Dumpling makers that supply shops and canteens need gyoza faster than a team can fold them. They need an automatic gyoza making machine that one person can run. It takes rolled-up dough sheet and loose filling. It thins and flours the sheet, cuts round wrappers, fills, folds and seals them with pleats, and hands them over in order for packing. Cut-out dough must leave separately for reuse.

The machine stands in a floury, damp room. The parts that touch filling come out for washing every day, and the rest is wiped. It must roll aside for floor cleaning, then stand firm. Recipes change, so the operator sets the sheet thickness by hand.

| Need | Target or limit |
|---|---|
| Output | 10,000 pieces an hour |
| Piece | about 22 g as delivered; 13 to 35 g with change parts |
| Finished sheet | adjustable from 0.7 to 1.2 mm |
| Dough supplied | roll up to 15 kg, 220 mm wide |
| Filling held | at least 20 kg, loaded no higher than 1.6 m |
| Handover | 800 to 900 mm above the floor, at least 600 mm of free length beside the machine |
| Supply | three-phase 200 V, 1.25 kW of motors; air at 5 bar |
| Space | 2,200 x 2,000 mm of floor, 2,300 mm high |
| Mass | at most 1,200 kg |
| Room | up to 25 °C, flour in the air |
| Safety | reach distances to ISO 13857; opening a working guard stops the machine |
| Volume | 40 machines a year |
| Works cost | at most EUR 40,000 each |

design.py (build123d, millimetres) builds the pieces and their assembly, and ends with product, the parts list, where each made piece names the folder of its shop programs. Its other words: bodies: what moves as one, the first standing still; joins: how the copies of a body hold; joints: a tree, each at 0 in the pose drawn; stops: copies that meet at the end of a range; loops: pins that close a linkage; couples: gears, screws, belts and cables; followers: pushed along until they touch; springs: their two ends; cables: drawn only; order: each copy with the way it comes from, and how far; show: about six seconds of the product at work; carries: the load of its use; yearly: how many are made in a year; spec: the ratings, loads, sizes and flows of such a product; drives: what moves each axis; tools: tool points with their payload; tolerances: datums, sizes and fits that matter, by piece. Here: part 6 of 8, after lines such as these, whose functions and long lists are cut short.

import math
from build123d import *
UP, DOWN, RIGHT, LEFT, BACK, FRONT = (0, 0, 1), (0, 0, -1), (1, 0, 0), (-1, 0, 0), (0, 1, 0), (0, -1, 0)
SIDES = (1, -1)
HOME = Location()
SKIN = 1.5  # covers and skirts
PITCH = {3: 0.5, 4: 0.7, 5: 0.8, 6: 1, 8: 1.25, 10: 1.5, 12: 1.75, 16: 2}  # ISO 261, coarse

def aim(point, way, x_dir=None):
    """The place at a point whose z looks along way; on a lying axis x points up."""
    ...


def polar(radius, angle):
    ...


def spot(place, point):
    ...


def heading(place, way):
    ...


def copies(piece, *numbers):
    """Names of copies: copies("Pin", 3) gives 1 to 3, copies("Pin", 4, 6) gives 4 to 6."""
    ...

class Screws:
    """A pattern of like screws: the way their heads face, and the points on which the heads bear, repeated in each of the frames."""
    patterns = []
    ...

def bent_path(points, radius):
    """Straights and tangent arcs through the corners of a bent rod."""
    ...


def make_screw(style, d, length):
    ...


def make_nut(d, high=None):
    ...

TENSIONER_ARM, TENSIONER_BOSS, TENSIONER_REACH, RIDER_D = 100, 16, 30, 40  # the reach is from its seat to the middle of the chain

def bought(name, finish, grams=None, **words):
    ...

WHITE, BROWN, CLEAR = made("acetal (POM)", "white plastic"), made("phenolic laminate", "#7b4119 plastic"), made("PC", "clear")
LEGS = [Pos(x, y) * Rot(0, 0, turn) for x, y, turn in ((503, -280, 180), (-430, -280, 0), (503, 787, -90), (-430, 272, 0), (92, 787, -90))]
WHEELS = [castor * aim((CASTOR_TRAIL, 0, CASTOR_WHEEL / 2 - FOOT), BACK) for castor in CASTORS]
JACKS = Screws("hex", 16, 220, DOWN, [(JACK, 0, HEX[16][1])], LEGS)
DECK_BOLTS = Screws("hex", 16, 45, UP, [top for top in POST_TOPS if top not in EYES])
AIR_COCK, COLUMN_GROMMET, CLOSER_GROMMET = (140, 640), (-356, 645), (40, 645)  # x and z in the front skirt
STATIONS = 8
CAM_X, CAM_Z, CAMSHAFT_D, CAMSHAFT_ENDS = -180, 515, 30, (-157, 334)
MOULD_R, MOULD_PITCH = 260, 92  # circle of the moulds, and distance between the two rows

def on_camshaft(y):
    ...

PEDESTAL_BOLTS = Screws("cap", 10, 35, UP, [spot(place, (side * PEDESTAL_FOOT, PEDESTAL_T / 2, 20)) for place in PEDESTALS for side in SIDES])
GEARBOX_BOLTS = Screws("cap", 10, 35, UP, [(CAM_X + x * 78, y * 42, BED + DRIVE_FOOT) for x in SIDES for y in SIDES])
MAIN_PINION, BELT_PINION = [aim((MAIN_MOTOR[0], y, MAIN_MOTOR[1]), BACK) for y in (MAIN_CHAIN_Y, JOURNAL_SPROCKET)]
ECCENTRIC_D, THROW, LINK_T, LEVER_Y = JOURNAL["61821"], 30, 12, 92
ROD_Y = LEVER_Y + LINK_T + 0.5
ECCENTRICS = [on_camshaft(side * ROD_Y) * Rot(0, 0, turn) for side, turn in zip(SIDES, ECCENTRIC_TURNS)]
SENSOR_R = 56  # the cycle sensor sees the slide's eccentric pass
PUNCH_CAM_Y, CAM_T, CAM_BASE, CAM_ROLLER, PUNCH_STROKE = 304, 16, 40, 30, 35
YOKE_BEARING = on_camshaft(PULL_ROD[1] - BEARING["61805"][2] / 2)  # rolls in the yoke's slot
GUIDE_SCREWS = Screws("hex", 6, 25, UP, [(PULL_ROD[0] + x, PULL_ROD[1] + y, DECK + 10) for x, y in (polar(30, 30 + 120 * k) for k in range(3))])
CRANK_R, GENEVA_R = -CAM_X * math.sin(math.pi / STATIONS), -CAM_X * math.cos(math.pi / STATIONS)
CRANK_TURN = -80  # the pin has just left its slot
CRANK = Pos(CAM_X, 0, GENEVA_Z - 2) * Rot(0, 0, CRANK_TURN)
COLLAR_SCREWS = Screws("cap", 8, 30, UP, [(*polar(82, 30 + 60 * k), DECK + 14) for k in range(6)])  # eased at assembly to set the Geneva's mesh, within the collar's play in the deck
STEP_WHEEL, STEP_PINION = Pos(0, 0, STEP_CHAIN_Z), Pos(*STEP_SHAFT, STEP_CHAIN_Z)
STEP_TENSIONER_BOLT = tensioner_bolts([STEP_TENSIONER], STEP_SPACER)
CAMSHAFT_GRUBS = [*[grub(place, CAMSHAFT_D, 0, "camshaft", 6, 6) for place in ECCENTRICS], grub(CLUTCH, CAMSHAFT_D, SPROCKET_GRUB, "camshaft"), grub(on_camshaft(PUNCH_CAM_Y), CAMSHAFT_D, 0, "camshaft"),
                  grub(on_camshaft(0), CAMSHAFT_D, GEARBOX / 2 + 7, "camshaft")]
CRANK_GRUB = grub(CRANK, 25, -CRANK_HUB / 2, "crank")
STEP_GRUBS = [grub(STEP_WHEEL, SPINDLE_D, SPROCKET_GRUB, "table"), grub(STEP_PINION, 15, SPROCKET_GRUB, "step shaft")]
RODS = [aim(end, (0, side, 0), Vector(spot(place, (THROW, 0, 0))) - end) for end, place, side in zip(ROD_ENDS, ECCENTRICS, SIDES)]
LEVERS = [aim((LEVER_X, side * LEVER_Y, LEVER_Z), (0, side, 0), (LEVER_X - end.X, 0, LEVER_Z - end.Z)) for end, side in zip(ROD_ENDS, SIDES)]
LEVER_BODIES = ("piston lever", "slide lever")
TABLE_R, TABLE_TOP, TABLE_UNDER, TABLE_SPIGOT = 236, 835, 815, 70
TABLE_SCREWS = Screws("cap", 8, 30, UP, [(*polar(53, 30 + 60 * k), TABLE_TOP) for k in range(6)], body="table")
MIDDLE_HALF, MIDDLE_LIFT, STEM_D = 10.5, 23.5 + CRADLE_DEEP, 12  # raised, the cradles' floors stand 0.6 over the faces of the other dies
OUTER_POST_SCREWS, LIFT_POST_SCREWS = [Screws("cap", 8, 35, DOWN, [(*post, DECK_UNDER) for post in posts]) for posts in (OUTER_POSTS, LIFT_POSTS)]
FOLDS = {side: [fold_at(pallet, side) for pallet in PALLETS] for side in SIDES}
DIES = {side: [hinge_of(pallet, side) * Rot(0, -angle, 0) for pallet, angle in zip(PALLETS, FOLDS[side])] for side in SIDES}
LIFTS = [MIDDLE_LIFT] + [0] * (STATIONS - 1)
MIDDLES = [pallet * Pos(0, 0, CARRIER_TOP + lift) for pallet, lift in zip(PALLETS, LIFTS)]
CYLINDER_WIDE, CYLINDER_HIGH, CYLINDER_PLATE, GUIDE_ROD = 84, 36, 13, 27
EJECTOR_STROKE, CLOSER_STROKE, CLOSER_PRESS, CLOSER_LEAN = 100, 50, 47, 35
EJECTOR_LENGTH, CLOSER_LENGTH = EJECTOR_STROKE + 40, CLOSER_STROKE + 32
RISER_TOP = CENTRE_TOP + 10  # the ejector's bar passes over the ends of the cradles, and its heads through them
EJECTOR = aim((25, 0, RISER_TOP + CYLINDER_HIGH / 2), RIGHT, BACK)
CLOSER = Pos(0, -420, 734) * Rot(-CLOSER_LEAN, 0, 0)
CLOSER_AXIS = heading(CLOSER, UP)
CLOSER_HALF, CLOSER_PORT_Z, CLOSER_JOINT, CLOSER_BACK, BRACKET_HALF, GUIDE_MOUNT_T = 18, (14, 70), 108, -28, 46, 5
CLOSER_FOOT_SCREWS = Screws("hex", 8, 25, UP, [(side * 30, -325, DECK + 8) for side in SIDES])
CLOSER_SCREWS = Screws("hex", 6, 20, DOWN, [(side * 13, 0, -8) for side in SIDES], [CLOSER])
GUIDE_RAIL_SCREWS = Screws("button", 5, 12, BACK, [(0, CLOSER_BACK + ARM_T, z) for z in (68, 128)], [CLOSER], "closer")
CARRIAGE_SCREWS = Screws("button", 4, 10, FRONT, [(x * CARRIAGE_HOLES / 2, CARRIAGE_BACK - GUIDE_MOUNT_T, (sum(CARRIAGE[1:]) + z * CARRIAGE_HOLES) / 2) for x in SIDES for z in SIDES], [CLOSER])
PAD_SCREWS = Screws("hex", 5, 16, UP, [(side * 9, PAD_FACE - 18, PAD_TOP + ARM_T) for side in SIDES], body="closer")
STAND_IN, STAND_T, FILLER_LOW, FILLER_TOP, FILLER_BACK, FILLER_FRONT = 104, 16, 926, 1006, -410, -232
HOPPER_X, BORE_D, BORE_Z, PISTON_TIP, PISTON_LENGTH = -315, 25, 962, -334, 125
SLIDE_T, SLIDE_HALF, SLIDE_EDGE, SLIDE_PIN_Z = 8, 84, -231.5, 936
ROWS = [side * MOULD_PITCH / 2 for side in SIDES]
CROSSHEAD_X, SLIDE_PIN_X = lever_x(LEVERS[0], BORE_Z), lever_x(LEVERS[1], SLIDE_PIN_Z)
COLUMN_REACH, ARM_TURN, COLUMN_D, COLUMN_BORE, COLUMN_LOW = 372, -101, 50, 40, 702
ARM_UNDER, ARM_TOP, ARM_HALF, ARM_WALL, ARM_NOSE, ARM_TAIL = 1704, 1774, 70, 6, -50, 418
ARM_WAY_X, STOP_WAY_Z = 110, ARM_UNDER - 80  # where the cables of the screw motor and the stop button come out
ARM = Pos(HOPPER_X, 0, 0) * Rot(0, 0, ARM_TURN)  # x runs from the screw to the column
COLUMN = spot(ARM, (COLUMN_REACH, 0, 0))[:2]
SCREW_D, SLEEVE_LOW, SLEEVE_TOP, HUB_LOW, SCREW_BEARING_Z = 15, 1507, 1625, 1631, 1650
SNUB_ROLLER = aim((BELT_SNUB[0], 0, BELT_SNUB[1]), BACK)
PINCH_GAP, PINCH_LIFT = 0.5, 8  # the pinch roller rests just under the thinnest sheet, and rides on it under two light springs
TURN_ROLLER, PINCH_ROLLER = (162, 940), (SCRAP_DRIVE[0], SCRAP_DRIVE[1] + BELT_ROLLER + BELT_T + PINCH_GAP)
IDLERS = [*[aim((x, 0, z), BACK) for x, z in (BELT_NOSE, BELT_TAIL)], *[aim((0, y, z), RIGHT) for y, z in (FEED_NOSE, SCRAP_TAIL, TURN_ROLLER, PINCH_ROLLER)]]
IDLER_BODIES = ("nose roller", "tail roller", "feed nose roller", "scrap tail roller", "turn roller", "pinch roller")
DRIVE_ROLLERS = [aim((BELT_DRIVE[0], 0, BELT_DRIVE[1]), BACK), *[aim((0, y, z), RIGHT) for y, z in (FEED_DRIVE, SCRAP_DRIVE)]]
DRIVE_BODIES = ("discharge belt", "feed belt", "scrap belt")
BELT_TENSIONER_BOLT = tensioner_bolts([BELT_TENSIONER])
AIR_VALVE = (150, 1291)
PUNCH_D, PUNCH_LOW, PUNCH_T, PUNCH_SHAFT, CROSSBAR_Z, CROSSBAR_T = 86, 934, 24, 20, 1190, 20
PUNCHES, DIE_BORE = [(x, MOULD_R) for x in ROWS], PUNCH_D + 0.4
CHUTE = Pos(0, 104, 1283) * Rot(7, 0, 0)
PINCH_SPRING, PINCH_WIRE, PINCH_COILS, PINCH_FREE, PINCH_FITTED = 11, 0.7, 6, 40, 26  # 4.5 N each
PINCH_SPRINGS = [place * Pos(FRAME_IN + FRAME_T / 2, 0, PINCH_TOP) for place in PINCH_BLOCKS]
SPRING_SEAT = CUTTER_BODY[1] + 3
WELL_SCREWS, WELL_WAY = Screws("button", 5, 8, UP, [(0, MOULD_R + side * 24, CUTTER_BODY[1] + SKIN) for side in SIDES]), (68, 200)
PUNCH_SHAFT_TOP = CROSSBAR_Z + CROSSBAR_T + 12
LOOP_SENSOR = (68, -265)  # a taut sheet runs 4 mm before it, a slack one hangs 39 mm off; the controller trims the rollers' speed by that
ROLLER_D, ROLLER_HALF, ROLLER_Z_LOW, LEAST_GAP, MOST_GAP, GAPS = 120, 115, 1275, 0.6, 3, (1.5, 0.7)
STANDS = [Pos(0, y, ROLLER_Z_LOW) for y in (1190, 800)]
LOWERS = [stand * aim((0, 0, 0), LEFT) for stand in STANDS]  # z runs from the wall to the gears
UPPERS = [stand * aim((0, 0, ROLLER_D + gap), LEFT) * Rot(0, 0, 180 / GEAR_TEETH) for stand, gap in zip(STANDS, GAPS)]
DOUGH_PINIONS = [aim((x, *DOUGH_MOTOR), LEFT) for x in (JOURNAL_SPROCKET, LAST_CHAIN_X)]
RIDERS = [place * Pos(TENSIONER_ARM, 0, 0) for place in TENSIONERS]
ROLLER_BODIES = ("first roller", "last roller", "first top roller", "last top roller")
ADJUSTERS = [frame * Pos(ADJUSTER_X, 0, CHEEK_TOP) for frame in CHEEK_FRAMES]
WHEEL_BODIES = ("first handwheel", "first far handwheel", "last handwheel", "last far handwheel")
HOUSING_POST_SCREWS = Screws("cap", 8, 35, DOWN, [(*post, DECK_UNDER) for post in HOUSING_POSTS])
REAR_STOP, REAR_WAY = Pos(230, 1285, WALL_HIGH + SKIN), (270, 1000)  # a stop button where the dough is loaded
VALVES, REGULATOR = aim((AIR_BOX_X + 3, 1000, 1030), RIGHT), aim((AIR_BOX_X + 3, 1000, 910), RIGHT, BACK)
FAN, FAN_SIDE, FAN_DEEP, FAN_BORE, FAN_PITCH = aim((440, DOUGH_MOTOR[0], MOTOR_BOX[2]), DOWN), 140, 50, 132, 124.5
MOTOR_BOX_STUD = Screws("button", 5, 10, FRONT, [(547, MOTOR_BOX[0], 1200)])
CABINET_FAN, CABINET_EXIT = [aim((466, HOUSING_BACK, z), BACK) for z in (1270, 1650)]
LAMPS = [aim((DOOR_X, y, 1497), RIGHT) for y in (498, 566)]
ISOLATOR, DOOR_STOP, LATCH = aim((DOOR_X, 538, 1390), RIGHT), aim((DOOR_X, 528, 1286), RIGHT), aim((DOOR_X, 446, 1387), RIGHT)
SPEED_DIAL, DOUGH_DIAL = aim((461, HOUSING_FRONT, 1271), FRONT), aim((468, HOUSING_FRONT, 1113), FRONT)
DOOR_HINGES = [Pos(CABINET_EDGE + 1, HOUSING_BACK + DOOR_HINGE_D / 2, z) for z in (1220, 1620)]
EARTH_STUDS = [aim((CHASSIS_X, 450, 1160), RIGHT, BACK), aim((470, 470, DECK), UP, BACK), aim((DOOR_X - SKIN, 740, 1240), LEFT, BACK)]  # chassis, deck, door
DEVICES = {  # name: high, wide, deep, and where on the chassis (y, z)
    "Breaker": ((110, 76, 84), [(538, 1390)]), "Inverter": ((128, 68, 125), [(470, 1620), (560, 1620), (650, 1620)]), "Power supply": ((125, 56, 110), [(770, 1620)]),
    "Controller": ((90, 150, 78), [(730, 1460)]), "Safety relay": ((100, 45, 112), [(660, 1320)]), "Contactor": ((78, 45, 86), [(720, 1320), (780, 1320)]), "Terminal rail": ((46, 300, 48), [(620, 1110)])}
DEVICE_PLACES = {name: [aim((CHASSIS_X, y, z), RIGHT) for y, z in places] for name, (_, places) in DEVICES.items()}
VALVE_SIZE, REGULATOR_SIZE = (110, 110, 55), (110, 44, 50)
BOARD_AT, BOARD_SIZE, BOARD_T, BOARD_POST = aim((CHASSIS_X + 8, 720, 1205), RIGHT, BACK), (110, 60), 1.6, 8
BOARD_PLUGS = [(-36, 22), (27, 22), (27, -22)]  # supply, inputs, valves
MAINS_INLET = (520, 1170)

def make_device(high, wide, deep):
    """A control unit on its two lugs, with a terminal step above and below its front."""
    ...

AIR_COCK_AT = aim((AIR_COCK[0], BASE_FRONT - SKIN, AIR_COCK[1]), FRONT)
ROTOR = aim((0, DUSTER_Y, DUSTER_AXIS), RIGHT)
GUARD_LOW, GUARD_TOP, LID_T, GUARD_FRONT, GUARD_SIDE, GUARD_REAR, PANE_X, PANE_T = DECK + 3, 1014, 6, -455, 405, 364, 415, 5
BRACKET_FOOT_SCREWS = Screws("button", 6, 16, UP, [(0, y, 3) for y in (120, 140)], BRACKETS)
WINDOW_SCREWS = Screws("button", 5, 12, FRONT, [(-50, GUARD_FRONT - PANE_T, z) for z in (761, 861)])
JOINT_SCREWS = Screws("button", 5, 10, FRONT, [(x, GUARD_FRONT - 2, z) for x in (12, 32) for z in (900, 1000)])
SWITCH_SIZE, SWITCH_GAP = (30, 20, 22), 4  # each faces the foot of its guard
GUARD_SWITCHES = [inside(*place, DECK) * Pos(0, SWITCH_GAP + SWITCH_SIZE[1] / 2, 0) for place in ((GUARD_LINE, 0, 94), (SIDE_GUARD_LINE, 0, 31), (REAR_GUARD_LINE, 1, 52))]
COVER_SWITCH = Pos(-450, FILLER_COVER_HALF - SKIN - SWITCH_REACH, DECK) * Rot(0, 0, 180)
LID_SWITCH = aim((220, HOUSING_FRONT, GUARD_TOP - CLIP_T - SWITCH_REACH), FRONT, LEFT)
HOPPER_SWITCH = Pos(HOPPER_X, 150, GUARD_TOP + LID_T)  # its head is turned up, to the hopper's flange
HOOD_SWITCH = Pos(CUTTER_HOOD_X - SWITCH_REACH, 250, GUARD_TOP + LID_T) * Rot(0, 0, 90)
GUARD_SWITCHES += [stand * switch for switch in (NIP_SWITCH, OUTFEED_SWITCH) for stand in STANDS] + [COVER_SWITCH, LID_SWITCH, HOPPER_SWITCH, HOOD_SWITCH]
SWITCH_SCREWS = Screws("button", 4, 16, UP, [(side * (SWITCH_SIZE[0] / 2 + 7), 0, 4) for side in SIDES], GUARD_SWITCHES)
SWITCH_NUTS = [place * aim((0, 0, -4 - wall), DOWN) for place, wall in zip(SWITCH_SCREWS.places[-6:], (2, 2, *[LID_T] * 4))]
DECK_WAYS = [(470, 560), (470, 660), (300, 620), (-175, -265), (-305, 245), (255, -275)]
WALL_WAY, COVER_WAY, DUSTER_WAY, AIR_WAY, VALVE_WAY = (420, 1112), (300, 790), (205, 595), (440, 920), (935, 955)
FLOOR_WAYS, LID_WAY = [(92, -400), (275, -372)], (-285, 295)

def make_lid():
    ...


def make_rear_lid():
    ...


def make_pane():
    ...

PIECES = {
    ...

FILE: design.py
    "Nut M5": (lambda: make_nut(5), {"bought": "ISO4032 M5"},
        [aim((place.position.X, GUARD_FRONT + SKIN, place.position.Z), BACK) for place in WINDOW_SCREWS.places + JOINT_SCREWS.places] + [MOTOR_BOX_STUD.places[0] * aim((0, 0, -SKIN), DOWN)]),
    "Lid": (make_lid, CLEAR, [HOME]),
    "Rear lid": (make_rear_lid, CLEAR, [HOME]),
    "Nut M4": (lambda: make_nut(4), {"bought": "ISO4032 M4", "finish": "stainless steel"}, SWITCH_NUTS),
    "Pane": (make_pane, CLEAR, [HOME]),
    "Guard switch": (lambda: make_device(*SWITCH_SIZE), bought("fail-safe inductive proximity switch 24 V, two channels, 8 mm range, turnable head, for wiring in series", "#d8321e plastic", 60), GUARD_SWITCHES),
    **{screws.piece: (lambda s=screws: make_screw(s.style, s.d, s.length), {"bought": screws.standard, "finish": "stainless steel"}, Screws.all_of(screws.piece)) for screws in Screws.patterns},
}
PLACES = {name: places for name, (_, _, places) in PIECES.items()}
BODIES = {
    "frame": ["Bed-1"],
    "camshaft": ["Camshaft-1", *copies("Key 8x7", 3), *copies("Key 8x7x36", 2), *copies("Bearing 6206 inner", 2), *copies("Bearing 61821 inner", 2), "Bearing 61805 inner-1", "Index gearbox sleeve-1", "Overload clutch-1", "Punch cam-1",
                 "Eccentric-1", "Eccentric-2", *copies("Camshaft circlip", 4)],
    "yoke roller": ["Bearing 61805 outer-1"],
    "crank": ["Key 8x7x36-3", "Index gearbox shaft-1", "Geneva crank-1", "Geneva roller-1"],
    "punch": ["Punch cam roller-1", "Thin nut M12-1", "Yoke-1", "Pull rod-1", "Punch-1", "Punch-2", "Punch shaft-1", "Punch shaft-2", "Thin nut M16-1", "Thin nut M16-2", "Punch nozzle-1", "Punch nozzle-2", "Air elbow-1", "Air elbow-2", "Crossbar-1"],
    "table": ["Geneva wheel-1", "Bearing 6014 inner-1", "Bearing 6014 inner-2", "Spindle-1", "Key 20x12-1", "Bearing spacer-1", "Spindle nut-1", "Spindle spacer-1", "Step wheel-1", "Table-1", *copies("Pallet pin", 1, 16), *copies("Pallet screw", 1, 8), *copies("Carrier", 1, 8), *copies("Pull dowel", 1, 32)],
    "step shaft": ["Step pinion-1", "Scrap gearbox input-1", "Step shaft-1"],
    "main motor": ["Main motor shaft-1", "Key 6x6-1", "Key 6x6x36-1", "Main pinion-1", "Belt pinion-1"],
    "piston rod": ["Eccentric rod-1", "Rod bush-1", "Bearing 61821 outer-1"],
    "slide rod": ["Eccentric rod-2", "Rod bush-2", "Bearing 61821 outer-2"],
    "piston lever": ["Rod pin-1", "Lever-1", "Lever bush-1"],
    "slide lever": ["Rod pin-2", "Lever-2", "Lever bush-2"],
    "ejector": ["Ejector rods-1", "Ejector bar-1", "Ejector head-1", "Ejector head-2"],
    "closer": ["Closer rod-1", "Nut M8-2", "Closer lug-1", "Guide rail-1", "Closer arm-1", "Closer pad-1"],
    "dosing slide": ["Dosing slide-1", "Slide lug-1", "Lever roller-1"],
    "pistons": ["Lever roller-2", "Crosshead-1", "Steady-1", "Piston-1", "Piston-2", "Piston seal-1", "Piston seal-2", "Dose screw-1", "Dose screw-2", *copies("Nut M10", 1, 6)],
    "screw": ["Screw motor shaft-1", "Key 5x5-1", "Bearing 6005 inner-1", "Shaft circlip-1", "Screw spindle-1", "Coupling sleeve-1", "Detent pin-1", "Detent pin-2", "Screw shaft-1", "Auger-1", *copies("Stirrer", 2),
              "Grid collar-1"],
    "nose roller": ["Idler-1", "Bearing 6001 outer-1", "Bearing 6001 outer-7"],
    "tail roller": ["Idler-2", "Bearing 6001 outer-2", "Bearing 6001 outer-8"],
    "feed nose roller": ["Idler-3", "Bearing 6001 outer-3", "Bearing 6001 outer-9"],
    "scrap tail roller": ["Idler-4", "Bearing 6001 outer-4", "Bearing 6001 outer-10"],
    "turn roller": ["Idler-5", "Bearing 6001 outer-5", "Bearing 6001 outer-11"],
    "pinch": ["Pinch block-1", "Pinch block-2", "Axle-6", "Bearing 6001 inner-6", "Bearing 6001 inner-12"],
    "pinch roller": ["Idler-6", "Bearing 6001 outer-6", "Bearing 6001 outer-12"],
    "snub roller": ["Snub roller-1"],
    "discharge belt": ["Drive roller-1", "Bearing 6001 inner-13", "Bearing 6001 inner-16", "Belt wheel-1"],
    "feed belt": ["Drive roller-2", "Bearing 6001 inner-14", "Bearing 6001 inner-17", "Feed pinion-1"],
    "scrap belt": ["Drive roller-3", "Bearing 6001 inner-15", "Bearing 6001 inner-18", "Scrap gearbox output-1"],
    "first gap": ["Bearing block-1", "Bearing block-2", "Bearing 6206 outer-3", "Bearing 6206 outer-4"],
    "last gap": ["Bearing block-3", "Bearing block-4", "Bearing 6206 outer-5", "Bearing 6206 outer-6"],
    "first roller": ["Bearing 6008 inner-1", "Bearing 6008 inner-2", "Lower roller-1", "Roller gear-1", "Key 8x7x36-4", *copies("Key 12x8", 2), "First wheel-1"],
    "last roller": ["Bearing 6008 inner-3", "Bearing 6008 inner-4", "Lower roller-2", "Roller gear-2", "Key 8x7x36-5", *copies("Key 12x8", 3, 5), "Dough sprocket-3", "Feed wheel-1"],
    "first top roller": ["Bearing 6206 inner-3", "Bearing 6206 inner-4", "Upper roller-1", "Roller gear-3", "Key 8x7x36-6"],
    "last top roller": ["Bearing 6206 inner-5", "Bearing 6206 inner-6", "Upper roller-2", "Roller gear-4", "Key 8x7x36-7"],
    "dough motor": [*copies("Key 12x8", 6, 9), "Dough motor shaft-1", "Dough sprocket-1", "Dough sprocket-2"],
    "first handwheel": ["Gap screw-1", "Handwheel-1"],
    "first far handwheel": ["Gap screw-2", "Handwheel-2"],
    "last handwheel": ["Gap screw-3", "Handwheel-3"],
    "last far handwheel": ["Gap screw-4", "Handwheel-4"],
    "door": ["Cabinet door-1", *copies("Door end", 2), "Upper hinge-1", "Upper hinge-2", "Latch-1", "Earth stud-3", "Earth tag-3", "Earth nut-3", "White lamp-1", "Green lamp-1", "Isolator-1", "Stop body-1", "Stop head-1", *copies("Panel nut", 1, 5)],
    "latch": ["Latch handle-1", "Latch cam-1"],
    "duster": ["Duster rotor-1", "Duster motor shaft-1"],
    **{f"wheel {k}": [f"Castor wheel-{k}"] for k in range(1, 6)},
    **{f"rider {k}": [f"Tensioner rider-{k}"] for k in range(1, 6)},
    **{f"receiving die {k}": [f"Receiving die-{k}", f"Die follower-{k}"] for k in range(1, 9)},
    **{f"pressing die {k}": [f"Pressing die-{k}", f"Die follower-{k + 8}"] for k in range(1, 9)},
    **{f"middle die {k}": [f"Middle die-{k}", f"Lift stem-{k}"] for k in range(1, 9)},
}
for screws in Screws.patterns:
    if screws.body != "frame":
        BODIES[screws.body] += screws.names


# ================================================================ joins and motion
def joined(kind, *pairs):
    """Joins of one kind; either side is a copy or a list of copies."""
    lists = [[[side] if isinstance(side, str) else side for side in pair] for pair in pairs]
    return [[first[k * len(first) // count], second[k * len(second) // count], kind] for first, second in lists for count in [max(len(first), len(second))] for k in range(count)]


MOTOR_BOX_WALLS = ["Motor box half-1", "Motor box floor-1"]
JOINS = [  # screws in moving pieces are set with thread lock
    *joined("weld",  # TIG, ground flush where it shows
            (copies("Corner post", 5) + copies("Side post", 2) + copies("Leg cap", 5) + ["Jack post-1"], "Bed-1"), (copies("Leg", 5), copies("Leg cap", 5)), (copies("Leg", 5), copies("Foot plate", 5)),
            (copies("Gusset", 5), copies("Leg", 5)), (copies("Gusset", 5), copies("Foot plate", 5)), (copies("Outer post", 5), "Outer rail-1"), (copies("Lift post", 5), "Lift rail-1"), (["Inner rail-1", "Rail stay-1"], "Spider-1"),
            ("Rail stay-1", "Inner rail-1"), ("Yoke-1", "Pull rod-1"), ("Hopper-1", "Hopper flange-1"), (["Screw shaft-1", *copies("Stirrer", 2)], "Auger-1"), ("Column-1", "Column head-1"), ("Arm end-1", "Arm-1"),
            (["Hood front-1", *copies("Hood side", 2)], "Hood top-1"), (copies("Hood side", 2), "Hood front-1"), ("Filler cover back-1", "Filler cover-1"), ("Chain guard back-1", "Chain guard-1"), (copies("Housing post", 5), "Shelf-1"),
            ([*MOTOR_BOX_WALLS, *copies("Air box half", 2), "Rear cover cheek-1"], "Rear cover-1"), (copies("Air box half", 2), "Valve plate-1"), (copies("Angle clip", 4), MOTOR_BOX_WALLS[::-1]),
            (copies("Angle clip", 5, 6), "Valve plate-1"), (copies("Angle clip", 7, 8), "Table guard-1"), ("Angle clip-9", "Rear guard-1"), ("Angle clip-10", "Side guard-1"), (copies("Guard lip", 2), copies("Nip guard", 2)),
            (["Cabinet roof-1", "Cabinet floor-1", "Chassis-1", "Latch keeper-1", *copies("Lower hinge", 2)], "Cabinet-1"), ("Cutter hood top-1", "Cutter hood-1"),
            ("Guide mount-1", "Closer bracket-1"), ("Closer lug-1", "Closer arm-1"), ("Angle clip-13", "Rear guard-1"),
            (copies("Door end", 2) + copies("Upper hinge", 2), "Cabinet door-1"), (copies("Earth stud", 3), ["Chassis-1", "Deck pan-1", "Cabinet door-1"]), (copies("Duster wall", 2), "Duster side-1"), (copies("Duster wall", 2), "Duster side-2")),
    *joined("press",
            (copies("Bearing 6206 inner", 2), "Camshaft-1"), ("Spindle seal-1", "Collar-1"), (copies("Bearing 6014 inner", 2), "Spindle-1"),
            (copies("Guide bush", 2), "Rod guide-1"), (copies("Rod bush", 2), copies("Eccentric rod", 2)), (copies("Lever bush", 2), copies("Lever", 2)), (copies("Pallet pin", 16), "Table-1"),
            (copies("Pull dowel", 32), copies("Carrier", 8)), (copies("Die follower", 8), copies("Receiving die", 8)), (copies("Die follower", 9, 16), copies("Pressing die", 8)), (copies("Lift stem", 8), copies("Middle die", 8)),
            (copies("Bearing 61821 outer", 2), copies("Eccentric rod", 2)), (copies("Bearing 61821 inner", 2), copies("Eccentric", 2)), ("Bearing 61805 inner-1", "Camshaft-1"),
            (copies("Dowel", 2), copies("Side post", 2)), (["Dowel-3", "Diamond pin-1"], "Bed-1"), (copies("Pull dowel", 33, 40), copies("Cutter cheek", 2)),
            (["Bearing 6005 outer-1", "Screw seal-1"], "Screw hub-1"), ("Bearing 6005 inner-1", "Screw spindle-1"), ("Auger bush-1", "Filler block-1"), ("Steady-1", "Crosshead-1"),
            (copies("Bearing 6001 outer", 6), copies("Idler", 6)), (copies("Bearing 6001 outer", 7, 12), copies("Idler", 6)), (copies("Bearing 6001 inner", 6), copies("Axle", 6)), (copies("Bearing 6001 inner", 7, 12), copies("Axle", 6)),
            (copies("Bearing 6001 outer", 13, 18), [f"{belt} side-{n}" for n in (1, 2) for belt in ("Discharge", "Feed", "Scrap")]), (copies("Bearing 6001 inner", 13, 18), copies("Drive roller", 3) * 2),
            (copies("Tension post", 2), copies("Discharge side", 2)), ("Step bush-1", "Deck-1"), (copies("Punch bush", 4), "Cutter body-1"), (copies("Punch", 2), copies("Punch shaft", 2)),
            (copies("Bearing 6008 inner", 4), copies("Lower roller", 2)), (copies("Bearing 6206 inner", 3, 6), copies("Upper roller", 2)), ("Rotor stub-1", "Duster side-2"),
            (copies("Grommet 12", 5), ["Duster foot-1", "Blue cover-1", "Column-1", "Well cover-1", "Rear lid-1"]), (copies("Grommet 20", 3), ["Arm-1", "Rear cover-1", "Guard floor-1"]),
            (copies("Grommet 32", 6), "Deck-1"), (copies("Grommet 32", 7, 10), ["Wall-1", "Drive cover-1", "Belly pan-1", "Guard floor-1"]),
            ("Grommet 40-1", "Column-1"), (copies("Grommet 50", 3), ["Housing back-1", "Air box half-2", "Valve plate-1"]), ("Air valve knob-1", "Air valve-1"),
            ("Key 5x5-1", "Screw motor shaft-1")),  # tapped into the motor's P9 keyway, a tight fit that is drawn size on size
    *joined("snap", (copies("Detent pin", 2), ["Screw shaft-1", "Screw spindle-1"]), (copies("Detent pin", 2), "Coupling sleeve-1")),  # their sprung balls pass both
    *joined("snap", ("Shaft circlip-1", "Screw spindle-1"), ("Bore circlip-1", "Screw hub-1"), (copies("Camshaft circlip", 4), "Camshaft-1")),
    *joined("glue", ("Door seal-1", "Cabinet-1")),
    *joined("rests", ("Roll spindle-1", "Roll fork-1"), ("Hopper grid-1", "Hopper-1"), ("Duster lid-1", copies("Duster side", 2)))]


def joint(kind, name, place, way=UP, on="frame", **words):
    """A joint that moves the body of its own name, about or along a way in the frame of a place."""
    return {"name": name, "type": kind, "on": on, "moves": name, "at": list(place.position), "axis": list(heading(place, way)), **words}


DIE_NAMES = {-1: "receiving die", 1: "pressing die"}
GAP_NAMES = ("first gap", "last gap")
DOOR_SWING = 96.2  # until the door meets the valve cover
JOINTS = [
    joint("hinge", "camshaft", on_camshaft(0)), joint("hinge", "main motor", MAIN_PINION), joint("hinge", "crank", CRANK), joint("hinge", "table", Pos(0, 0, TABLE_UNDER)), joint("hinge", "step shaft", STEP_PINION),
    joint("slide", "punch", Pos(0, MOULD_R, PUNCH_LOW), DOWN, range=[0, PUNCH_STROKE]),
    *[joint("hinge", name, place) for name, place in zip(LEVER_BODIES, LEVERS)],
    *[joint("hinge", name, place, on=lever) for name, place, lever in zip(("piston rod", "slide rod"), RODS, LEVER_BODIES)],
    joint("slide", "pistons", Pos(PISTON_TIP, 0, BORE_Z), RIGHT, range=[-1, 62]), joint("slide", "dosing slide", Pos(SLIDE_EDGE, 0, FILLER_LOW), RIGHT, range=[-46, 9.5]),
    *[joint("hinge", f"{DIE_NAMES[side]} {k + 1}", DIES[side][k], FRONT, on="table", range=[-FOLDS[side][k], 91 - FOLDS[side][k]]) for side in SIDES for k in range(STATIONS)],
    *[joint("slide", f"middle die {k + 1}", MIDDLES[k], on="table", range=[-LIFTS[k], MIDDLE_LIFT - LIFTS[k]]) for k in range(STATIONS)],
    joint("slide", "ejector", EJECTOR, range=[0, EJECTOR_STROKE]), joint("slide", "closer", CLOSER, range=[0, CLOSER_PRESS]), joint("hinge", "screw", ARM * Pos(0, 0, SCREW_BEARING_Z)),
    *[joint("hinge", name, place) for name, place in zip(DRIVE_BODIES + IDLER_BODIES[:-1], DRIVE_ROLLERS + IDLERS)], joint("hinge", "snub roller", SNUB_ROLLER),
    joint("slide", "pinch", Pos(0, *PINCH_ROLLER), range=[0, PINCH_LIFT]), joint("hinge", "pinch roller", IDLERS[-1], on="pinch"), joint("hinge", "yoke roller", YOKE_BEARING, on="camshaft"),
    *[joint("hinge", f"rider {k + 1}", place * Pos(0, 0, TENSIONER_REACH)) for k, place in enumerate(RIDERS)],
    joint("hinge", "dough motor", DOUGH_PINIONS[0]), *[joint("hinge", name, place) for name, place in zip(ROLLER_BODIES, LOWERS)],
    *[joint("slide", name, stand * Pos(0, 0, ROLLER_D + gap), range=[LEAST_GAP - gap, MOST_GAP - gap]) for name, stand, gap in zip(GAP_NAMES, STANDS, GAPS)],
    *[joint("hinge", name, place, on=gap) for name, place, gap in zip(ROLLER_BODIES[2:], UPPERS, GAP_NAMES)],
    *[joint("hinge", name, place, DOWN, range=[(end - GAPS[k // 2]) * 360 / PITCH[12] for end in (LEAST_GAP, MOST_GAP)]) for k, (name, place) in enumerate(zip(WHEEL_BODIES, ADJUSTERS))],
    joint("hinge", "duster", ROTOR), *[joint("hinge", f"wheel {k + 1}", place) for k, place in enumerate(WHEELS)],
    joint("hinge", "door", DOOR_HINGES[0], range=[0, DOOR_SWING], after={"latch": 90}, holds_by=["Latch cam-1", "Latch keeper-1"]), joint("hinge", "latch", LATCH, on="door", range=[0, 90])]
LOOPS = [*[{"between": [name, "camshaft"], "at": spot(place, (THROW, 0, 0)), "axis": BACK} for name, place in zip(("piston rod", "slide rod"), ECCENTRICS)],
         *[{"between": [lever, name], "type": "slot", "at": pin, "axis": BACK, "along": heading(place, RIGHT)}
           for lever, place, name, pin in zip(LEVER_BODIES, LEVERS, ("pistons", "dosing slide"), ((CROSSHEAD_X, LEVER_Y, BORE_Z), (SLIDE_PIN_X, -LEVER_Y, SLIDE_PIN_Z)))]]


def couple(follows, drive, *between, **words):
    return {"follows": follows, "drive": drive, "between": list(between), **words}


COUPLES = [
    couple("main motor", "camshaft", "Main pinion-1", "Overload clutch-1", belt="Main chain-1"),
    couple("crank", "camshaft", "Index gearbox shaft-1", "Index gearbox sleeve-1", ratio=-1, unit=True),
    couple("discharge belt", "main motor", "Belt wheel-1", "Belt pinion-1", belt="Belt chain-1"),
    couple("step shaft", "table", "Step pinion-1", "Step wheel-1", belt="Step chain-1"),
    couple("scrap belt", "step shaft", "Scrap gearbox output-1", "Scrap gearbox input-1", ratio=-2, unit=True),
    couple("dough motor", "last roller", "Dough sprocket-2", "Dough sprocket-3", belt="Last chain-1"),
    couple("first roller", "dough motor", "First wheel-1", "Dough sprocket-1", belt="First chain-1"),
    couple("feed belt", "last roller", "Feed pinion-1", "Feed wheel-1", belt="Feed chain-1"),
    *[couple(ROLLER_BODIES[k + 2], ROLLER_BODIES[k], f"Roller gear-{k + 3}", f"Roller gear-{k + 1}", ratio=-1) for k in range(2)],
    *[couple(IDLER_BODIES[k], DRIVE_BODIES[n], f"Idler-{k + 1}", f"Drive roller-{n + 1}", belt=f"{DRIVE_BODIES[n].capitalize()}-1") for k, n in enumerate((0, 0, 1, 2))],
    couple("snub roller", "discharge belt", "Snub roller-1", "Drive roller-1", belt="Discharge belt-1", crossed=True),
    *[couple(gap, WHEEL_BODIES[2 * k], f"Bearing block-{2 * k + 1}", f"Gap screw-{2 * k + 1}", ratio=PITCH[12] / 360) for k, gap in enumerate(GAP_NAMES)],
    *[couple(WHEEL_BODIES[2 * k + 1], gap, f"Gap screw-{2 * k + 2}", f"Bearing block-{2 * k + 2}", ratio=360 / PITCH[12]) for k, gap in enumerate(GAP_NAMES)]]
FOLLOWERS = [
    {"joint": "table", "between": ["Geneva wheel-1", "Geneva roller-1"], "pushed": True}, {"joint": "punch", "between": ["Punch cam roller-1", "Punch cam-1"], "toward": -1},
    *[{"joint": f"{DIE_NAMES[side]} {k + 1}", "between": [f"Die follower-{k + first}", *cams], "toward": -1}
      for side, first, cams in ((-1, 1, ["Inner rail-1"]), (1, 9, ["Outer rail-1", "Closer pad-1"])) for k in range(STATIONS)],
    *[{"joint": f"middle die {k}", "between": [f"Lift stem-{k}", "Lift rail-1"], "toward": -1} for k in range(1, STATIONS + 1)]]
STOPS = [{"joint": WHEEL_BODIES[2 * k], "at": (end - gap) * 360 / PITCH[12], "between": [f"Bearing block-{2 * k + 1}", stop]}
         for k, gap in enumerate(GAPS) for end, stop in ((LEAST_GAP, f"Roller cheek-{2 * k + 1}"), (MOST_GAP, f"Bridge-{k + 1}"))] + [
    *[{"joint": "pinch", "at": lift, "between": ["Pinch block-1", "Cutter cheek-1"]} for lift in (0, PINCH_LIFT)], {"joint": "door", "at": DOOR_SWING, "between": ["Cabinet door-1", "Valve cover-1"]}]
SPRINGS = [{"copy": f"Punch spring-{k + 1}", "from": ["frame", [*punch, SPRING_SEAT]], "to": ["punch", [*punch, CROSSBAR_Z]]} for k, punch in enumerate(PUNCHES)] + [
    {"copy": f"Pinch spring-{k + 1}", "from": ["pinch", list(place.position)], "to": ["frame", list(spot(place, (0, 0, PINCH_FITTED)))]} for k, place in enumerate(PINCH_SPRINGS)]
DRIVES = [
    {"joint": "camshaft", "by": ["Main motor-1", "Main motor shaft-1"], "rated": 39, "peak": 78, "speed": 500, "brake": True},  # 83 cycles a minute, two gyoza each
    {"joint": "last roller", "by": ["Dough motor-1", "Dough motor shaft-1"], "rated": 255, "peak": 400, "speed": 144, "brake": True},
    {"joint": "screw", "by": ["Screw motor-1", "Screw motor shaft-1"], "rated": 25, "peak": 40, "speed": 180},
    {"joint": "duster", "by": ["Duster motor-1", "Duster motor shaft-1"], "rated": 1.8, "peak": 4, "speed": 180},
    {"joint": "ejector", "by": ["Ejector cylinder-1", "Ejector rods-1"], "rated": 157, "peak": 157, "speed": 500},
    {"joint": "closer", "by": ["Closer cylinder-1", "Closer rod-1"], "rated": 157, "peak": 157, "speed": 500}]


CARRIES = [{"on": ["Hopper-1"], "newtons": 300}, {"on": ["Roll spindle-1"], "newtons": 150}, {"on": copies("Discharge side", 2), "newtons": 150}]  # filling, a roll of dough, a hand on the belt


def table_turn(camshaft):
    """How far the Geneva drive has turned the table at an angle of the camshaft, within one cycle."""
    entry = 90 - 180 / STATIONS
    x, y = polar(CRANK_R, max(-entry, min(entry, camshaft - CRANK_TURN - 360)))
    return 180 / STATIONS + math.degrees(math.atan2(y, -CAM_X - x))


def cycle(n):
    """One cycle: while the table rests the punches cut, the pistons fill, the closer crimps and the ejector clears a pallet; then the table indexes."""
    return [{"move": {"camshaft": turned_by, "table": 360 / STATIONS * n + table_turn(angle), "last roller": -0.25 * turned_by, "screw": 0.36 * turned_by, "duster": 0.36 * turned_by,
                      "closer": out * CLOSER_PRESS, "ejector": out * EJECTOR_STROKE}, "seconds": 0.085, "steady": True}
            for angle in range(10, 361, 10) for turned_by, out in [(360 * n + angle, max(0, 1 - abs(angle - 100) / 100))]]


# ================================================================ cables and hoses
def stations(d, corners, body="frame"):
    """The points of a cable through corners, each bent to a little over three diameters."""
    edges = bent_path(corners, 3.1 * d)
    return [[body, list(edge @ end), list(edge % end)] for edge, end in [*[(edge, 0) for edge in edges], (edges[-1], 1)]]


def lead(d, finish, *corners, moving=None):
    """A cable; its end may ride on a moving body, and the points of its last bend are then left out."""
    through = stations(d, corners)
    return {"d": d, "finish": finish, "through": [*through[:-3], [moving, *through[-1][1:]]] if moving else through}


def door_lead(k, finish, start, level, end, over):
    """The k-th wire from the door: along it at a level, down by the hinge, through a slack loop, and up to pass over to its terminal."""
    y, x, (_, goal, z) = 852 - 5 * k, 488 + 6 * k, end
    on_door = stations(3, [*start, (566, start[-1][1] + 70 * (len(start) > 1) + 15, level), (566, y, level), (566, y, 1200)], "door")
    return {"d": 3, "finish": finish, "through": on_door + stations(3, [(x, y, 1200), (x, y, over), (x, goal, over), (x, goal, z), end])}


WIRING_X = 536  # wires run between the units and the door
BLACK, GREY, BLUE, GREEN_YELLOW = "black rubber", "#8f8f8c rubber", "#2f62c4 plastic", "#8fbf2a plastic"


def terminal(name, end, across=0, number=1):
    """A terminal on the upper (1) or lower (-1) step of a control unit, and the corner in front of it."""
    high, _, deep = DEVICES[name][0]
    x, y, z = spot(DEVICE_PLACES[name][number - 1], (end * 0.43 * high, -across, 0.7 * deep))
    return [(x, y, z), (WIRING_X, y, z)]


def wire(d, start, end, *by):
    return lead(d, BLUE if d < 5 else BLACK, *start, *[(WIRING_X, *point) for point in by], *end[::-1])


def dropped(start, y, level):
    """From a terminal down through the cabinet's floor, to a level in the housing."""
    return [*start, (WIRING_X, y, 1150), (500, y, 1060), (500, y, level)]


def rail(y):
    """The point under the terminal rail where a cable for the housing starts."""
    return [(424, y, DEVICE_PLACES["Terminal rail"][0].position.Z - DEVICES["Terminal rail"][0][0] / 2)]


def through_deck(way, dx, dy, top, bottom):
    return [(DECK_WAYS[way][0] + dx, DECK_WAYS[way][1] + dy, z) for z in (top, bottom)]


def through_floor(dx, dy, level, end):
    """From the notch in the front skirt up through the guard's floor to the closer."""
    x, y = FLOOR_WAYS[0]
    return [(CLOSER_GROMMET[0] + dx, y + dy, level), (x, y + dy, level), (x, y + dy, end[2]), (62, *end[1:]), end]


def from_valves(k, dy, dz):
    """From a port under the valve island back through the air box into the housing."""
    x, y, z, turn = 562 + 8 * (k % 3), 980 + 12 * k, VALVE_WAY[1] + dz, VALVE_WAY[0] + dy
    return [(x, y, VALVES.position.Z - VALVE_SIZE[0] / 2), (x, y, z), (x, turn, z), (AIR_WAY[0] + dy, turn, AIR_WAY[1] + dz + 12), (AIR_WAY[0] + dy, 800 + 2 * dy, AIR_WAY[1] + dz)]


def behind(device, side):
    """One of the two terminals behind a device in the door."""
    return [spot(device, (4 * side, 0, -28)), spot(device, (4 * side, 0, -28 - 22))]


def above(switch, along, level):
    """Down from a level to a further terminal of a guard switch."""
    end = spot(switch, (along, 0, SWITCH_SIZE[2]))
    return [(*end[:2], level), end]


def on_arm(*points):
    return [spot(ARM, point) for point in points]

def up_column(dx, level):
    """From the base, under the deck's rim, into the column."""
    (x, y), (notch, z) = COLUMN, COLUMN_GROMMET
    return [(490 + dx, 500, level), (490 + dx, -280 + dx, level), (2 * notch - x + 48 + dx, -280 + dx, z), (x + dx, y - 8, z)]


BOARD_TERMINALS = [[spot(BOARD_AT, (x, y, BOARD_T + 8)), (WIRING_X, *spot(BOARD_AT, (x, y, 0))[1:])] for x, y in BOARD_PLUGS]
CLOSER_PORTS, CLOSER_REED = [spot(CLOSER, (CLOSER_HALF + 14, 0, z)) for z in CLOSER_PORT_Z], spot(CLOSER, (CLOSER_HALF, 10, 50))
EJECTOR_PORTS = [spot(EJECTOR, (-CYLINDER_WIDE / 2 - 14, 0, z)) for z in (10, EJECTOR_LENGTH - 12)]
SWITCH_ENDS = [spot(switch, (0, 0, SWITCH_SIZE[2])) for switch in GUARD_SWITCHES]
EARTH_ENDS = [spot(stud, (21.5, 0, 5)) for stud in EARTH_STUDS]
SENSOR_END = spot(CHUTE, (LOOP_SENSOR[0], 40, LOOP_SENSOR[1]))
FAN_TERMINAL = terminal("Terminal rail", 1, 100)[0]

# Supply rails
#   200 V three-phase, 15 A, with earth: mains cord > breaker > two contactors in series > inverters 1 to 3 (4.2 A each).
#     Inverter 1: main motor, 2.1 A, and from its brake relay the brake. Inverter 2: dough motor, 3.6 A, and its brake likewise; the motor's thermistors trip it. Inverter 3: screw motor, 0.7 A.
#     Earth: cord > the breaker's earth terminal > terminal rail > a stud each on chassis, deck and door; each motor cable carries an earth core.
#   24 V, 5 A, from the power supply: controller, safety relay, lamps, sensors and the fans of motor box and cabinet (0.5 A each). Each lead from the door has two cores.
#     Safety relay inputs: the three stop buttons and the eleven guard switches, two channels each, in series: three table guards, lid, filler cover, hopper, cutter hood, and both guards of each dough stand.
#     Through its four contacts: the coil of each contactor; the valve board (4 valves of 85 mA; the dump valve vents as it drops); the speed controller (duster motor, 2 A).
#     Controller inputs: start button, cycle sensor (a missing pulse tells that the clutch has tripped), loop sensor, the cylinders' reed switches. Outputs: inverters, valve board, lamps.
#   Air, 5 bar: cock > filter regulator > valve island > closer, ejector, and through the flow valve to the punches.
CABLES = [
    lead(10, GREY, *terminal("Breaker", -1, 25), (WIRING_X, 600, 1170), (MAINS_INLET[0], 800, MAINS_INLET[1]), (MAINS_INLET[0], 995, MAINS_INLET[1]), (600, 890, 1190), (590, 886, 1090), (600, 895, 300), (598, 890, 85),
         (490, 890, 52), (335, 890, 65), (230, 890, 140), (200, 850, 270), (300, 720, 345), (400, 665, 345), (400, 675, 450), (400, 760, 405), (400, 820, 405)),  # its end is stowed in the base
    wire(6, terminal("Breaker", 1, 25), terminal("Contactor", 1), (640, 1437)), wire(6, terminal("Contactor", -1), terminal("Contactor", -1, number=2)),
    *[wire(6, terminal("Contactor", 1, 12 * (k - 2), 2), terminal("Inverter", -1, 22, k), (768 + 12 * (k - 1), 1490 + 10 * k)) for k in (1, 2, 3)],
    wire(5, terminal("Breaker", 1), terminal("Power supply", -1, -16)), wire(4, terminal("Power supply", -1, 16), terminal("Controller", 1, 60)),
    *[wire(4, terminal("Controller", 1, 12 * k - 76), terminal("Inverter", -1, 0, k)) for k in (1, 2, 3)],
    wire(4, terminal("Controller", -1, -66), terminal("Safety relay", 1, 5)), wire(4, terminal("Safety relay", -1, 5), terminal("Contactor", -1, -14)), wire(4, terminal("Safety relay", -1, -5), terminal("Terminal rail", 1, 20)),
    wire(4, terminal("Controller", -1, 66), terminal("Terminal rail", 1, 140), (815, 1380), (815, 1170)), wire(4, terminal("Power supply", -1), terminal("Safety relay", 1, 16), (825, 1500), (825, 1400), (676, 1400)),
    wire(4, terminal("Safety relay", -1, 11), terminal("Contactor", -1, 14, 2), (700, 1255), (770, 1255)), wire(4, terminal("Safety relay", -1, 17), BOARD_TERMINALS[0]),
    lead(4, BLUE, *terminal("Safety relay", -1, -16), (WIRING_X, 600, 1240), (490, 470, 1240), *[spot(SPEED_DIAL, (-6, 0, z)) for z in (-60, -28)]),
    wire(4, terminal("Controller", -1, 20), BOARD_TERMINALS[1]),
    *[door_lead(k, BLUE, behind(LAMPS[k // 2], SIDES[k % 2]), 1540 - 10 * k, terminal("Controller", 1, -6 * k - 10)[0], 1524) for k in range(4)],
    *[door_lead(4 + k, BLUE, behind(DOOR_STOP, side), 1300 - 10 * k, terminal("Safety relay", 1, -4 - 4 * k)[0], 1390) for k, side in enumerate(SIDES)],
    {**wire(4, terminal("Breaker", -1, 5), terminal("Terminal rail", 1, -70)), "finish": GREEN_YELLOW}, door_lead(6, GREEN_YELLOW, [EARTH_ENDS[2]], 1240, terminal("Terminal rail", 1, 60)[0], 1262),
    lead(4, GREEN_YELLOW, EARTH_ENDS[0], (401, 515, 1160), (424, 530, 1165), (424, 530, 1133)), lead(4, GREEN_YELLOW, EARTH_ENDS[1], (470, 525, 705), (450, 527, 780), (438, 527, 985), (424, 527, 1020), *rail(527)),
    wire(5, terminal("Power supply", -1, 8), terminal("Terminal rail", 1, 120), (838, 1520), (838, 1155)),  # 24 V for all that hangs on the rail
    *[lead(4, BLUE, spot(dial, (0, 0, -28)), (dial.position.X, 440, dial.position.Z), (461, 490 + 20 * k, 1190), (461, 490 + 20 * k, 1130), terminal("Terminal rail", 1, 20 * k - 130)[0]) for k, dial in enumerate((SPEED_DIAL, DOUGH_DIAL))],
    lead(9, BLACK, *terminal("Inverter", -1, -14), (WIRING_X, 480, 1440), (515, 480, 1230), (480, 552, 1100), (480, 552, 1015), *through_deck(0, -4, -6, 900, 574), (400, 554, 574), (400, 495, 574)),
    lead(5, BLACK, *terminal("Inverter", -1, -26), (WIRING_X, 470, 1450), (505, 468, 1230), (466, 570, 1100), (466, 570, 1015), *through_deck(0, -4, 8, 900, 586), (372, 568, 586), (372, 495, 586)),  # brake
    lead(9, BLACK, *dropped(terminal("Inverter", -1, -14, 2) + [(WIRING_X, 610, 1460)], 610, 830), (276, 700, 830), (276, 1090, 830), (276, 1090, 1205), (276, 1180, 1205), (407, 1180, 1205)),
    lead(5, BLACK, *dropped(terminal("Inverter", -1, -26, 2) + [(WIRING_X, 598, 1450)], 598, 815), (278, 690, 815), (278, 1075, 815), (278, 1075, 1216), (278, 1210, 1216), (407, 1210, 1216)),  # brake
    lead(4, BLACK, *dropped(terminal("Inverter", -1, 11, 2) + [(WIRING_X, 586, 1440)], 586, 800), (280, 680, 800), (280, 1060, 800), (280, 1060, 1196), (280, 1230, 1196), (407, 1230, 1196)),  # thermistors
    lead(4, BLACK, *rail(634), (424, 634, 1010), (284, 760, 1010), (284, 1128, 1012), (440, 1128, 1012), (440, 1168, 1012), spot(FAN, (0, 14, 4))),
    lead(4, BLACK, FAN_TERMINAL, (CABINET_FAN.position.X, *FAN_TERMINAL[1:]), *[spot(CABINET_FAN, (0, 0, z)) for z in (-40, 4)]),
    *[lead(4, BLACK, *rail(y), (424, y, 1000), (REAR_WAY[0], y + 60, 1000), (REAR_WAY[0], REAR_WAY[1] + dy, 1000), (REAR_WAY[0], REAR_WAY[1] + dy, 1548), (REAR_WAY[0], end[1] - 30, 1548), (40, end[1] - 30, 1548),
           (*end[:2], 1548), end) for y, dy, end in zip((645, 622), (3, -3), SWITCH_ENDS[3:5])],
    lead(5, BLACK, *rail(656), (424, 656, 990), (REAR_WAY[0], 730, 990), (REAR_WAY[0], 1030, 990), (REAR_WAY[0], 1030, 1440), *[spot(REAR_STOP, (0, 0, z)) for z in (-70, -28)]),  # stop button
    lead(8, GREY, *dropped(terminal("Inverter", -1, -14, 3), 636, 900), *through_deck(1, -5, -5, 780, 646), *up_column(-5, 646), *on_arm(
        (COLUMN_REACH - 9, 0, ARM_UNDER - 48), (ARM_TAIL + 60, 0, ARM_UNDER - 48), (ARM_TAIL + 60, 0, ARM_UNDER + 32), (ARM_WAY_X, 0, ARM_UNDER + 32), (ARM_WAY_X, 0, 1900), (37, 0, 1900))),
    lead(5, BLACK, *rail(668), (424, 668, 900), *through_deck(1, 6, 6, 780, 640), *up_column(6, 640), *on_arm((COLUMN_REACH + 1, 4, STOP_WAY_Z), (COLUMN_REACH, -60, STOP_WAY_Z))),  # stop button
    lead(5, BLACK, *rail(595), (424, 595, 980), (*DUSTER_WAY, 980), (*DUSTER_WAY, 1420), (197, DUSTER_WAY[1], 1443)),
    lead(4, BLACK, *rail(545), (424, 545, 940), (200, 424, 1000), (200, 424, 1118), (134, 424, 1118), (134, 370, 1150), (90, 370, 1250), (*WELL_WAY, 1252), (*WELL_WAY, 1028), SENSOR_END),
    lead(4, BLACK, *rail(570), (424, 570, 880), *through_deck(0, 8, 4, 780, 625), (478, -240, 625), (CAM_X, -240, CAM_Z + SENSOR_R), (CAM_X, -ROD_Y - LINK_T / 2 - 60, CAM_Z + SENSOR_R)),  # cycle sensor
    *[lead(4, BLACK, *rail(680 + 8 * k), (424, 680 + 8 * k, 880), *through_deck(1, -6 + 12 * k, 8 - 14 * k, 780, 652 + 4 * k), *by, *through_deck(3 + k, 0, 0, 656, 752), (*SWITCH_ENDS[2 * k][:2], 752), SWITCH_ENDS[2 * k])
      for k, by in enumerate(([(505, 500, 656), (505, -225, 656)], [(120, 500, 656), (90, 225, 656)]))],
    lead(4, BLACK, *rail(535), (424, 535, 782), (306, 450, 782), (306, 330, 782), (*SWITCH_ENDS[1][:2], 770), SWITCH_ENDS[1]),
    *[lead(4, BLACK, *above(nip, -7, 1548)[::-1], *above(outfeed, -7, 1548)) for nip, outfeed in zip(GUARD_SWITCHES[3:5], GUARD_SWITCHES[5:7])],
    lead(4, BLACK, *above(COVER_SWITCH, 0, 740)[::-1], (-335, 190, 740), (-335, 270, 740), *above(GUARD_SWITCHES[2], 6, 740)),
    lead(4, BLACK, *[spot(LID_SWITCH, (0, 0, z)) for z in (SWITCH_SIZE[2], 50)], (220, 320, 850), (370, 300, 850), *above(GUARD_SWITCHES[1], 6, 850)),
    lead(4, BLACK, spot(HOPPER_SWITCH, (0, 10, 12)), (HOPPER_X, HOOD_SWITCH.position.Y - 6, 1032), spot(HOOD_SWITCH, (-6, 10, 12))),
    lead(4, BLACK, *[spot(HOOD_SWITCH, (6, y, 12)) for y in (10, 40)], (*LID_WAY, 1040), (*LID_WAY, 800), *above(GUARD_SWITCHES[2], -6, 770)),
    lead(4, BLACK, *rail(555), (424, 555, 800), (300, 450, 800), (300, 330, 800), (300, 330, 992), (100, 22, 992), (100, 22, RISER_TOP + CYLINDER_HIGH)),  # reed switches
    lead(4, BLACK, *rail(610), (424, 610, 860), *through_deck(2, 8, 6, 780, 636), (260, 560, 636), (260, -300, 636), (CLOSER_GROMMET[0] - 10, -300, 640), *through_floor(-10, -8, 640, CLOSER_REED)),
    lead(6, BLACK, *from_valves(5, 12, -2), (500, 690, 918), (500, 690, 1060), (WIRING_X, 700, 1120), *BOARD_TERMINALS[2][::-1]),
    *[lead(6, BLACK, *from_valves(k, -12 + 8 * k, -8), *through_deck(2, -6, 7 * (2 * k - 1) - 1, 860, 648), (240 + 8 * k, 560, 648), (240 + 8 * k, -288 + 8 * k, 648), (CLOSER_GROMMET[0] + 8 * k, -288 + 8 * k, 648),
           *through_floor(8 * k, 8 * k, 648, port)) for k, port in enumerate(CLOSER_PORTS)],
    *[lead(6, BLUE, *from_valves(2 + k, -10 + 8 * k, 0), (294 + 8 * k, 470, 790), (294 + 8 * k, 345, 790), (294 + 8 * k, 345, 978), (port[0] + 60, -100, 978), (port[0], -100, port[2]), port) for k, port in enumerate(EJECTOR_PORTS)],
    lead(8, BLACK, *from_valves(4, 4, -12), (215, 560, 960), (215, 418, 1106), (139, 418, 1106), (139, 320, 1100), (141, 350, 1200), (137, 330, AIR_VALVE[1]), (137, AIR_VALVE[0] + 44, AIR_VALVE[1])),
    *[lead(6, BLUE, (134 + 6 * k, AIR_VALVE[0], AIR_VALVE[1] - 8), (134 + 6 * k, AIR_VALVE[0], 1262), (134 + 6 * k, 335 + 25 * k, 1262), (x, 335 + 25 * k, 1237), (x, MOULD_R + 22, PUNCH_SHAFT_TOP + 15), moving="punch") for k, x in enumerate(ROWS)],
    lead(8, BLACK, spot(AIR_COCK_AT, (0, 0, -10)), (AIR_COCK[0], -250, AIR_COCK[1]), (AIR_COCK[0], -100, 570), (AIR_COCK[0], 300, 570), (200, 730, 404), (200, 820, 404)),  # to the works' air main, stowed
    lead(8, BLACK, spot(AIR_COCK_AT, (0, -78, 17)), (*FLOOR_WAYS[1], AIR_COCK[1]), (*FLOOR_WAYS[1], 745), *through_deck(5, 0, 0, 745, 630), (280, 0, 630), (280, 540, 630), *through_deck(2, 6, -6, 630, 880), (AIR_WAY[0] - 4, 800, AIR_WAY[1] + 10),
         (AIR_WAY[0] - 4, VALVE_WAY[0] - 10, 938), (500, VALVE_WAY[0] - 10, 962), (574, VALVE_WAY[0] - 10, 962), (574, 980, 962), (574, 980, 932)),
    lead(8, BLACK, (568, 1050, 932), (568, 1050, 975))]


# ================================================================ order of assembly
def own(way, copy=None):
    """A way in the frame of the copy that is put, or of the one named."""
    def of(name):
        piece, _, number = (copy or name).rpartition("-")
        return heading(PLACES[piece][int(number) - 1], way)
    return of


def put(what, *moves):
    """Steps for a copy, a list of copies, or the tuple of a bought unit's parts; moves are (way, mm), from its place outward."""
    steps = []
    for item in what if isinstance(what, list) else what.names if isinstance(what, Screws) else [what]:
        names = list(item) if isinstance(item, tuple) else [item]
        legs = [(way(names[0]) if callable(way) else way, length) for way, length in moves]
        path = {"path": [[length * part for part in way] for way, length in legs]} if len(legs) > 1 else {"from": list(legs[0][0]), "travel": legs[0][1]} if legs else {}
        steps.append({"put": names, **path})
    return steps


def screwed(screws, travel):
    return put(screws, (own(UP), travel))


def wound(chain):
    return [{"put": [chain], "in_place": "wound"}]  # closed with its joining link


def in_turn(*runs):
    return [step for run in runs for step in run]


def group(name, *runs):
    return [{"group": name, "steps": in_turn(*runs)}]


def pallet(k):
    return group(f"pallet {k}", put(f"Carrier-{k}"), put(f"Lift stem-{k}", (DOWN, 80)), put([f"{die} die-{k}" for die in ("Middle", "Receiving", "Pressing")], (UP, 100)),
                 put(copies("Pull dowel", 4 * k - 3, 4 * k), (own(DOWN), 80)), put([f"Die follower-{k}", f"Die follower-{k + STATIONS}"], (own(UP), 80)))


def idler(k):
    return group(f"idler {k}", put(f"Idler-{k}"), put(rings("6001", k), (own(UP), 30)), put(f"Axle-{k}", (own(DOWN), 250)), put(rings("6001", k + len(IDLERS)), (own(DOWN), 30)))


def rings(number, k):
    return f"Bearing {number} outer-{k}", f"Bearing {number} inner-{k}"


def tensioner(k):
    return f"Tensioner arm-{k}", f"Tensioner rider-{k}"


def eccentric_rod(k):
    return group(f"rod {k}", put(f"Eccentric rod-{k}"), put(f"Rod bush-{k}", (FRONT, 20)), put(rings("61821", k), (FRONT, 20)))


def nip_guard(k):
    return group(f"nip guard {k}", put(f"Nip guard-{k}"), put(f"Guard lip-{k}", (BACK, 30)))


def jack(k):
    return group(f"jack {k}", put(JACKS.names[k - 1]), put(f"Nut M16-{k + len(LEGS)}", (UP, 200)))


ORDER = in_turn(
    put("Bed-1"), put(copies("Corner post", 5), (UP, 290)), put(copies("Side post", 2), (UP, 290)), put(copies("Leg cap", 5), (DOWN, 30)),
    put(copies("Leg", 5), (DOWN, 210)), put(copies("Foot plate", 5), (DOWN, 20)), put(copies("Gusset", 5), (own(RIGHT), 80), (DOWN, 90)), put("Jack post-1", (UP, 290)),
    put([*copies("Dowel", 3), "Diamond pin-1"], (UP, 30)), put(tensioner(2), (FRONT, 20), (UP, 200)), put(BELT_TENSIONER_BOLT, (own(UP), 50), (UP, 200)),
    group("camshaft",  # each bearing is pressed on by its inner ring
        put("Camshaft-1"), put("Key 8x7-2", (own(RIGHT), 120)), put("Eccentric-1", (BACK, 250)), screwed(CAMSHAFT_GRUBS[0], 320), eccentric_rod(1), put("@rod 1", (FRONT, 290)),
        put("Key 8x7x36-1", (own(RIGHT), 120)), put(("Index gearbox-1", "Index gearbox sleeve-1", "Index gearbox shaft-1"), (FRONT, 240)),
        screwed(CAMSHAFT_GRUBS[4], 110), put("Key 8x7x36-3", (own(RIGHT), 260)), put("Geneva crank-1", (UP, 50)), screwed(CRANK_GRUB, 340), put("Geneva roller-1", (UP, 50)),
        put("Key 8x7-1", (own(RIGHT), 120)), put("Eccentric-2", (FRONT, 70)), screwed(CAMSHAFT_GRUBS[1], 110),
        eccentric_rod(2), put("@rod 2", (FRONT, 70)), put("Key 8x7x36-2", (own(RIGHT), 120)), put("Overload clutch-1", (BACK, 190)), screwed(CAMSHAFT_GRUBS[2], 110),
        put("Camshaft circlip-2", (FRONT, 40)), put("Camshaft circlip-3", (BACK, 80)),
        group("pedestal 1",
            put("Pedestal-1"), put(rings("6206", 1), (FRONT, 30)), put("Cycle sensor-1", (FRONT, 50)), put(copies("Sensor nut M12", 2), (own(UP), 30))),
        put("@pedestal 1", (FRONT, 50)), put("Camshaft circlip-1", (FRONT, 30)),
        group("pedestal 2",
            put("Pedestal-2"), put(rings("6206", 2), (BACK, 30))),
        put("@pedestal 2", (BACK, 80)), put("Camshaft circlip-4", (BACK, 60)), put("Key 8x7-3", (own(RIGHT), 120)), put("Punch cam-1", (BACK, 50)), screwed(CAMSHAFT_GRUBS[3], 110), put(rings("61805", 1), (BACK, 30)),
        group("yoke",
            put("Yoke-1"), put("Pull rod-1", (UP, 20)), put("Punch cam roller-1", (FRONT, 40)), put("Thin nut M12-1", (BACK, 20))),
        put("@yoke", (BACK, 40))),
    put("@camshaft", (UP, 290)), screwed(GEARBOX_BOLTS, 820), screwed(PEDESTAL_BOLTS, 810),
    group("deck",
        put("Deck-1"), put("Deck pan-1", (UP, 50)), put("Earth stud-2", (UP, 20)), put("Earth tag-2", (UP, 20)), put("Earth nut-2", (UP, 20)),
        put(copies("Grommet 32", 6), (UP, 40)), put("Step bush-1", (UP, 50)),
        group("spindle",  # a split ring under the spindle's flange backs the seal while the collar goes over it
            put("Spindle-1"), put("Spindle seal-1", (DOWN, 230)), put(rings("6014", 2), (DOWN, 220)),
            put("Bearing spacer-1", (DOWN, 200)), put("Collar-1", (DOWN, 230)), put(rings("6014", 1), (DOWN, 110))),
        put("@spindle", (UP, 140)), screwed(COLLAR_SCREWS, 150), put("Key 20x12-1", (own(RIGHT), 560)), put("Spindle spacer-1", (DOWN, 90)), put("Geneva wheel-1", (DOWN, 70)),
        put("Step wheel-1", (DOWN, 50)), put("Spindle nut-1", (DOWN, 30)), screwed(STEP_GRUBS[0], 520), put("Step spacer-1", (DOWN, 110)), put(tensioner(1), (DOWN, 60)), screwed(STEP_TENSIONER_BOLT, 120),
        group("rod guide",
            put("Rod guide-1"), put("Guide bush-1", (UP, 40)), put("Guide bush-2", (DOWN, 40))),
        put("@rod guide", (UP, 150)), screwed(GUIDE_SCREWS, 150), put("Guard bracket-1", (UP, 130)), screwed(BRACKET_FOOT_SCREWS.names[0:2], 150),
        put("Guard bracket-2", (UP, 130)), screwed(BRACKET_FOOT_SCREWS.names[2:4], 150), put("Guard bracket-3", (UP, 130)), screwed(BRACKET_FOOT_SCREWS.names[4:6], 150),
        put("Guard bracket-4", (UP, 130)), screwed(BRACKET_FOOT_SCREWS.names[6:8], 150), put("Guard bracket-5", (UP, 130)), screwed(BRACKET_FOOT_SCREWS.names[8:10], 150),
        put("Guard bracket-6", (UP, 130)), screwed(BRACKET_FOOT_SCREWS.names[10:12], 150), put("Guard switch-1", (UP, 130)), screwed(SWITCH_SCREWS.names[0:2], 150),
        put("Guard switch-2", (UP, 130)), screwed(SWITCH_SCREWS.names[2:4], 150), put("Guard switch-3", (UP, 130)), screwed(SWITCH_SCREWS.names[4:6], 150),
        put("Guard switch-8", (UP, 130)), screwed(SWITCH_SCREWS.names[14:16], 150),
        group("closer",
            put("Closer bracket-1"), put("Guide mount-1", (own(FRONT), 90)), put(("Closer cylinder-1", "Closer rod-1"), (own(UP), 160)), screwed(CLOSER_SCREWS, 70),
            group("closer arm",
                put("Closer arm-1"), put("Closer lug-1", (own(BACK), 60)), put(("Guide rail-1", "Guide carriage-1"), (own(FRONT), 30)), screwed(GUIDE_RAIL_SCREWS, 70)),
            put("@closer arm", (CLOSER_AXIS, 130)), screwed(CARRIAGE_SCREWS, 30), put("Nut M8-2", (own(UP), 12), (RIGHT, 70)), put("Closer pad-1", (BACK, 50)), screwed(PAD_SCREWS, 30)),
        put("@closer", (UP, 140)), put(CLOSER_FOOT_SCREWS.names[0:1], (own(UP), 135), (LEFT, 590)), put(CLOSER_FOOT_SCREWS.names[1:2], (own(UP), 135), (LEFT, 530)),
        group("lift rail",
            put("Lift rail-1"), put(copies("Lift post", 5), (DOWN, 110))),
        put("@lift rail", (UP, 180)), screwed(LIFT_POST_SCREWS, 140),
        group("outer rail",
            put("Outer rail-1"), put(copies("Outer post", 5), (DOWN, 160))),
        put("@outer rail", (UP, 180)), screwed(OUTER_POST_SCREWS, 140),
        group("table",
            put("Table-1"), put(copies("Pallet pin", 16), (UP, 40))),
        put("@table", (UP, 140)), screwed(TABLE_SCREWS, 150),
        group("housing frame",
            put("Shelf-1"), put(copies("Housing post", 5), (DOWN, 340))),
        put("@housing frame", (UP, 250)), screwed(HOUSING_POST_SCREWS, 140)),
    put("@deck", (UP, 620)), screwed(DECK_BOLTS.names[0:2], 540), put(DECK_BOLTS.names[2:3], (own(UP), 142), (BACK, 550)), screwed(DECK_BOLTS.names[3:4], 540),
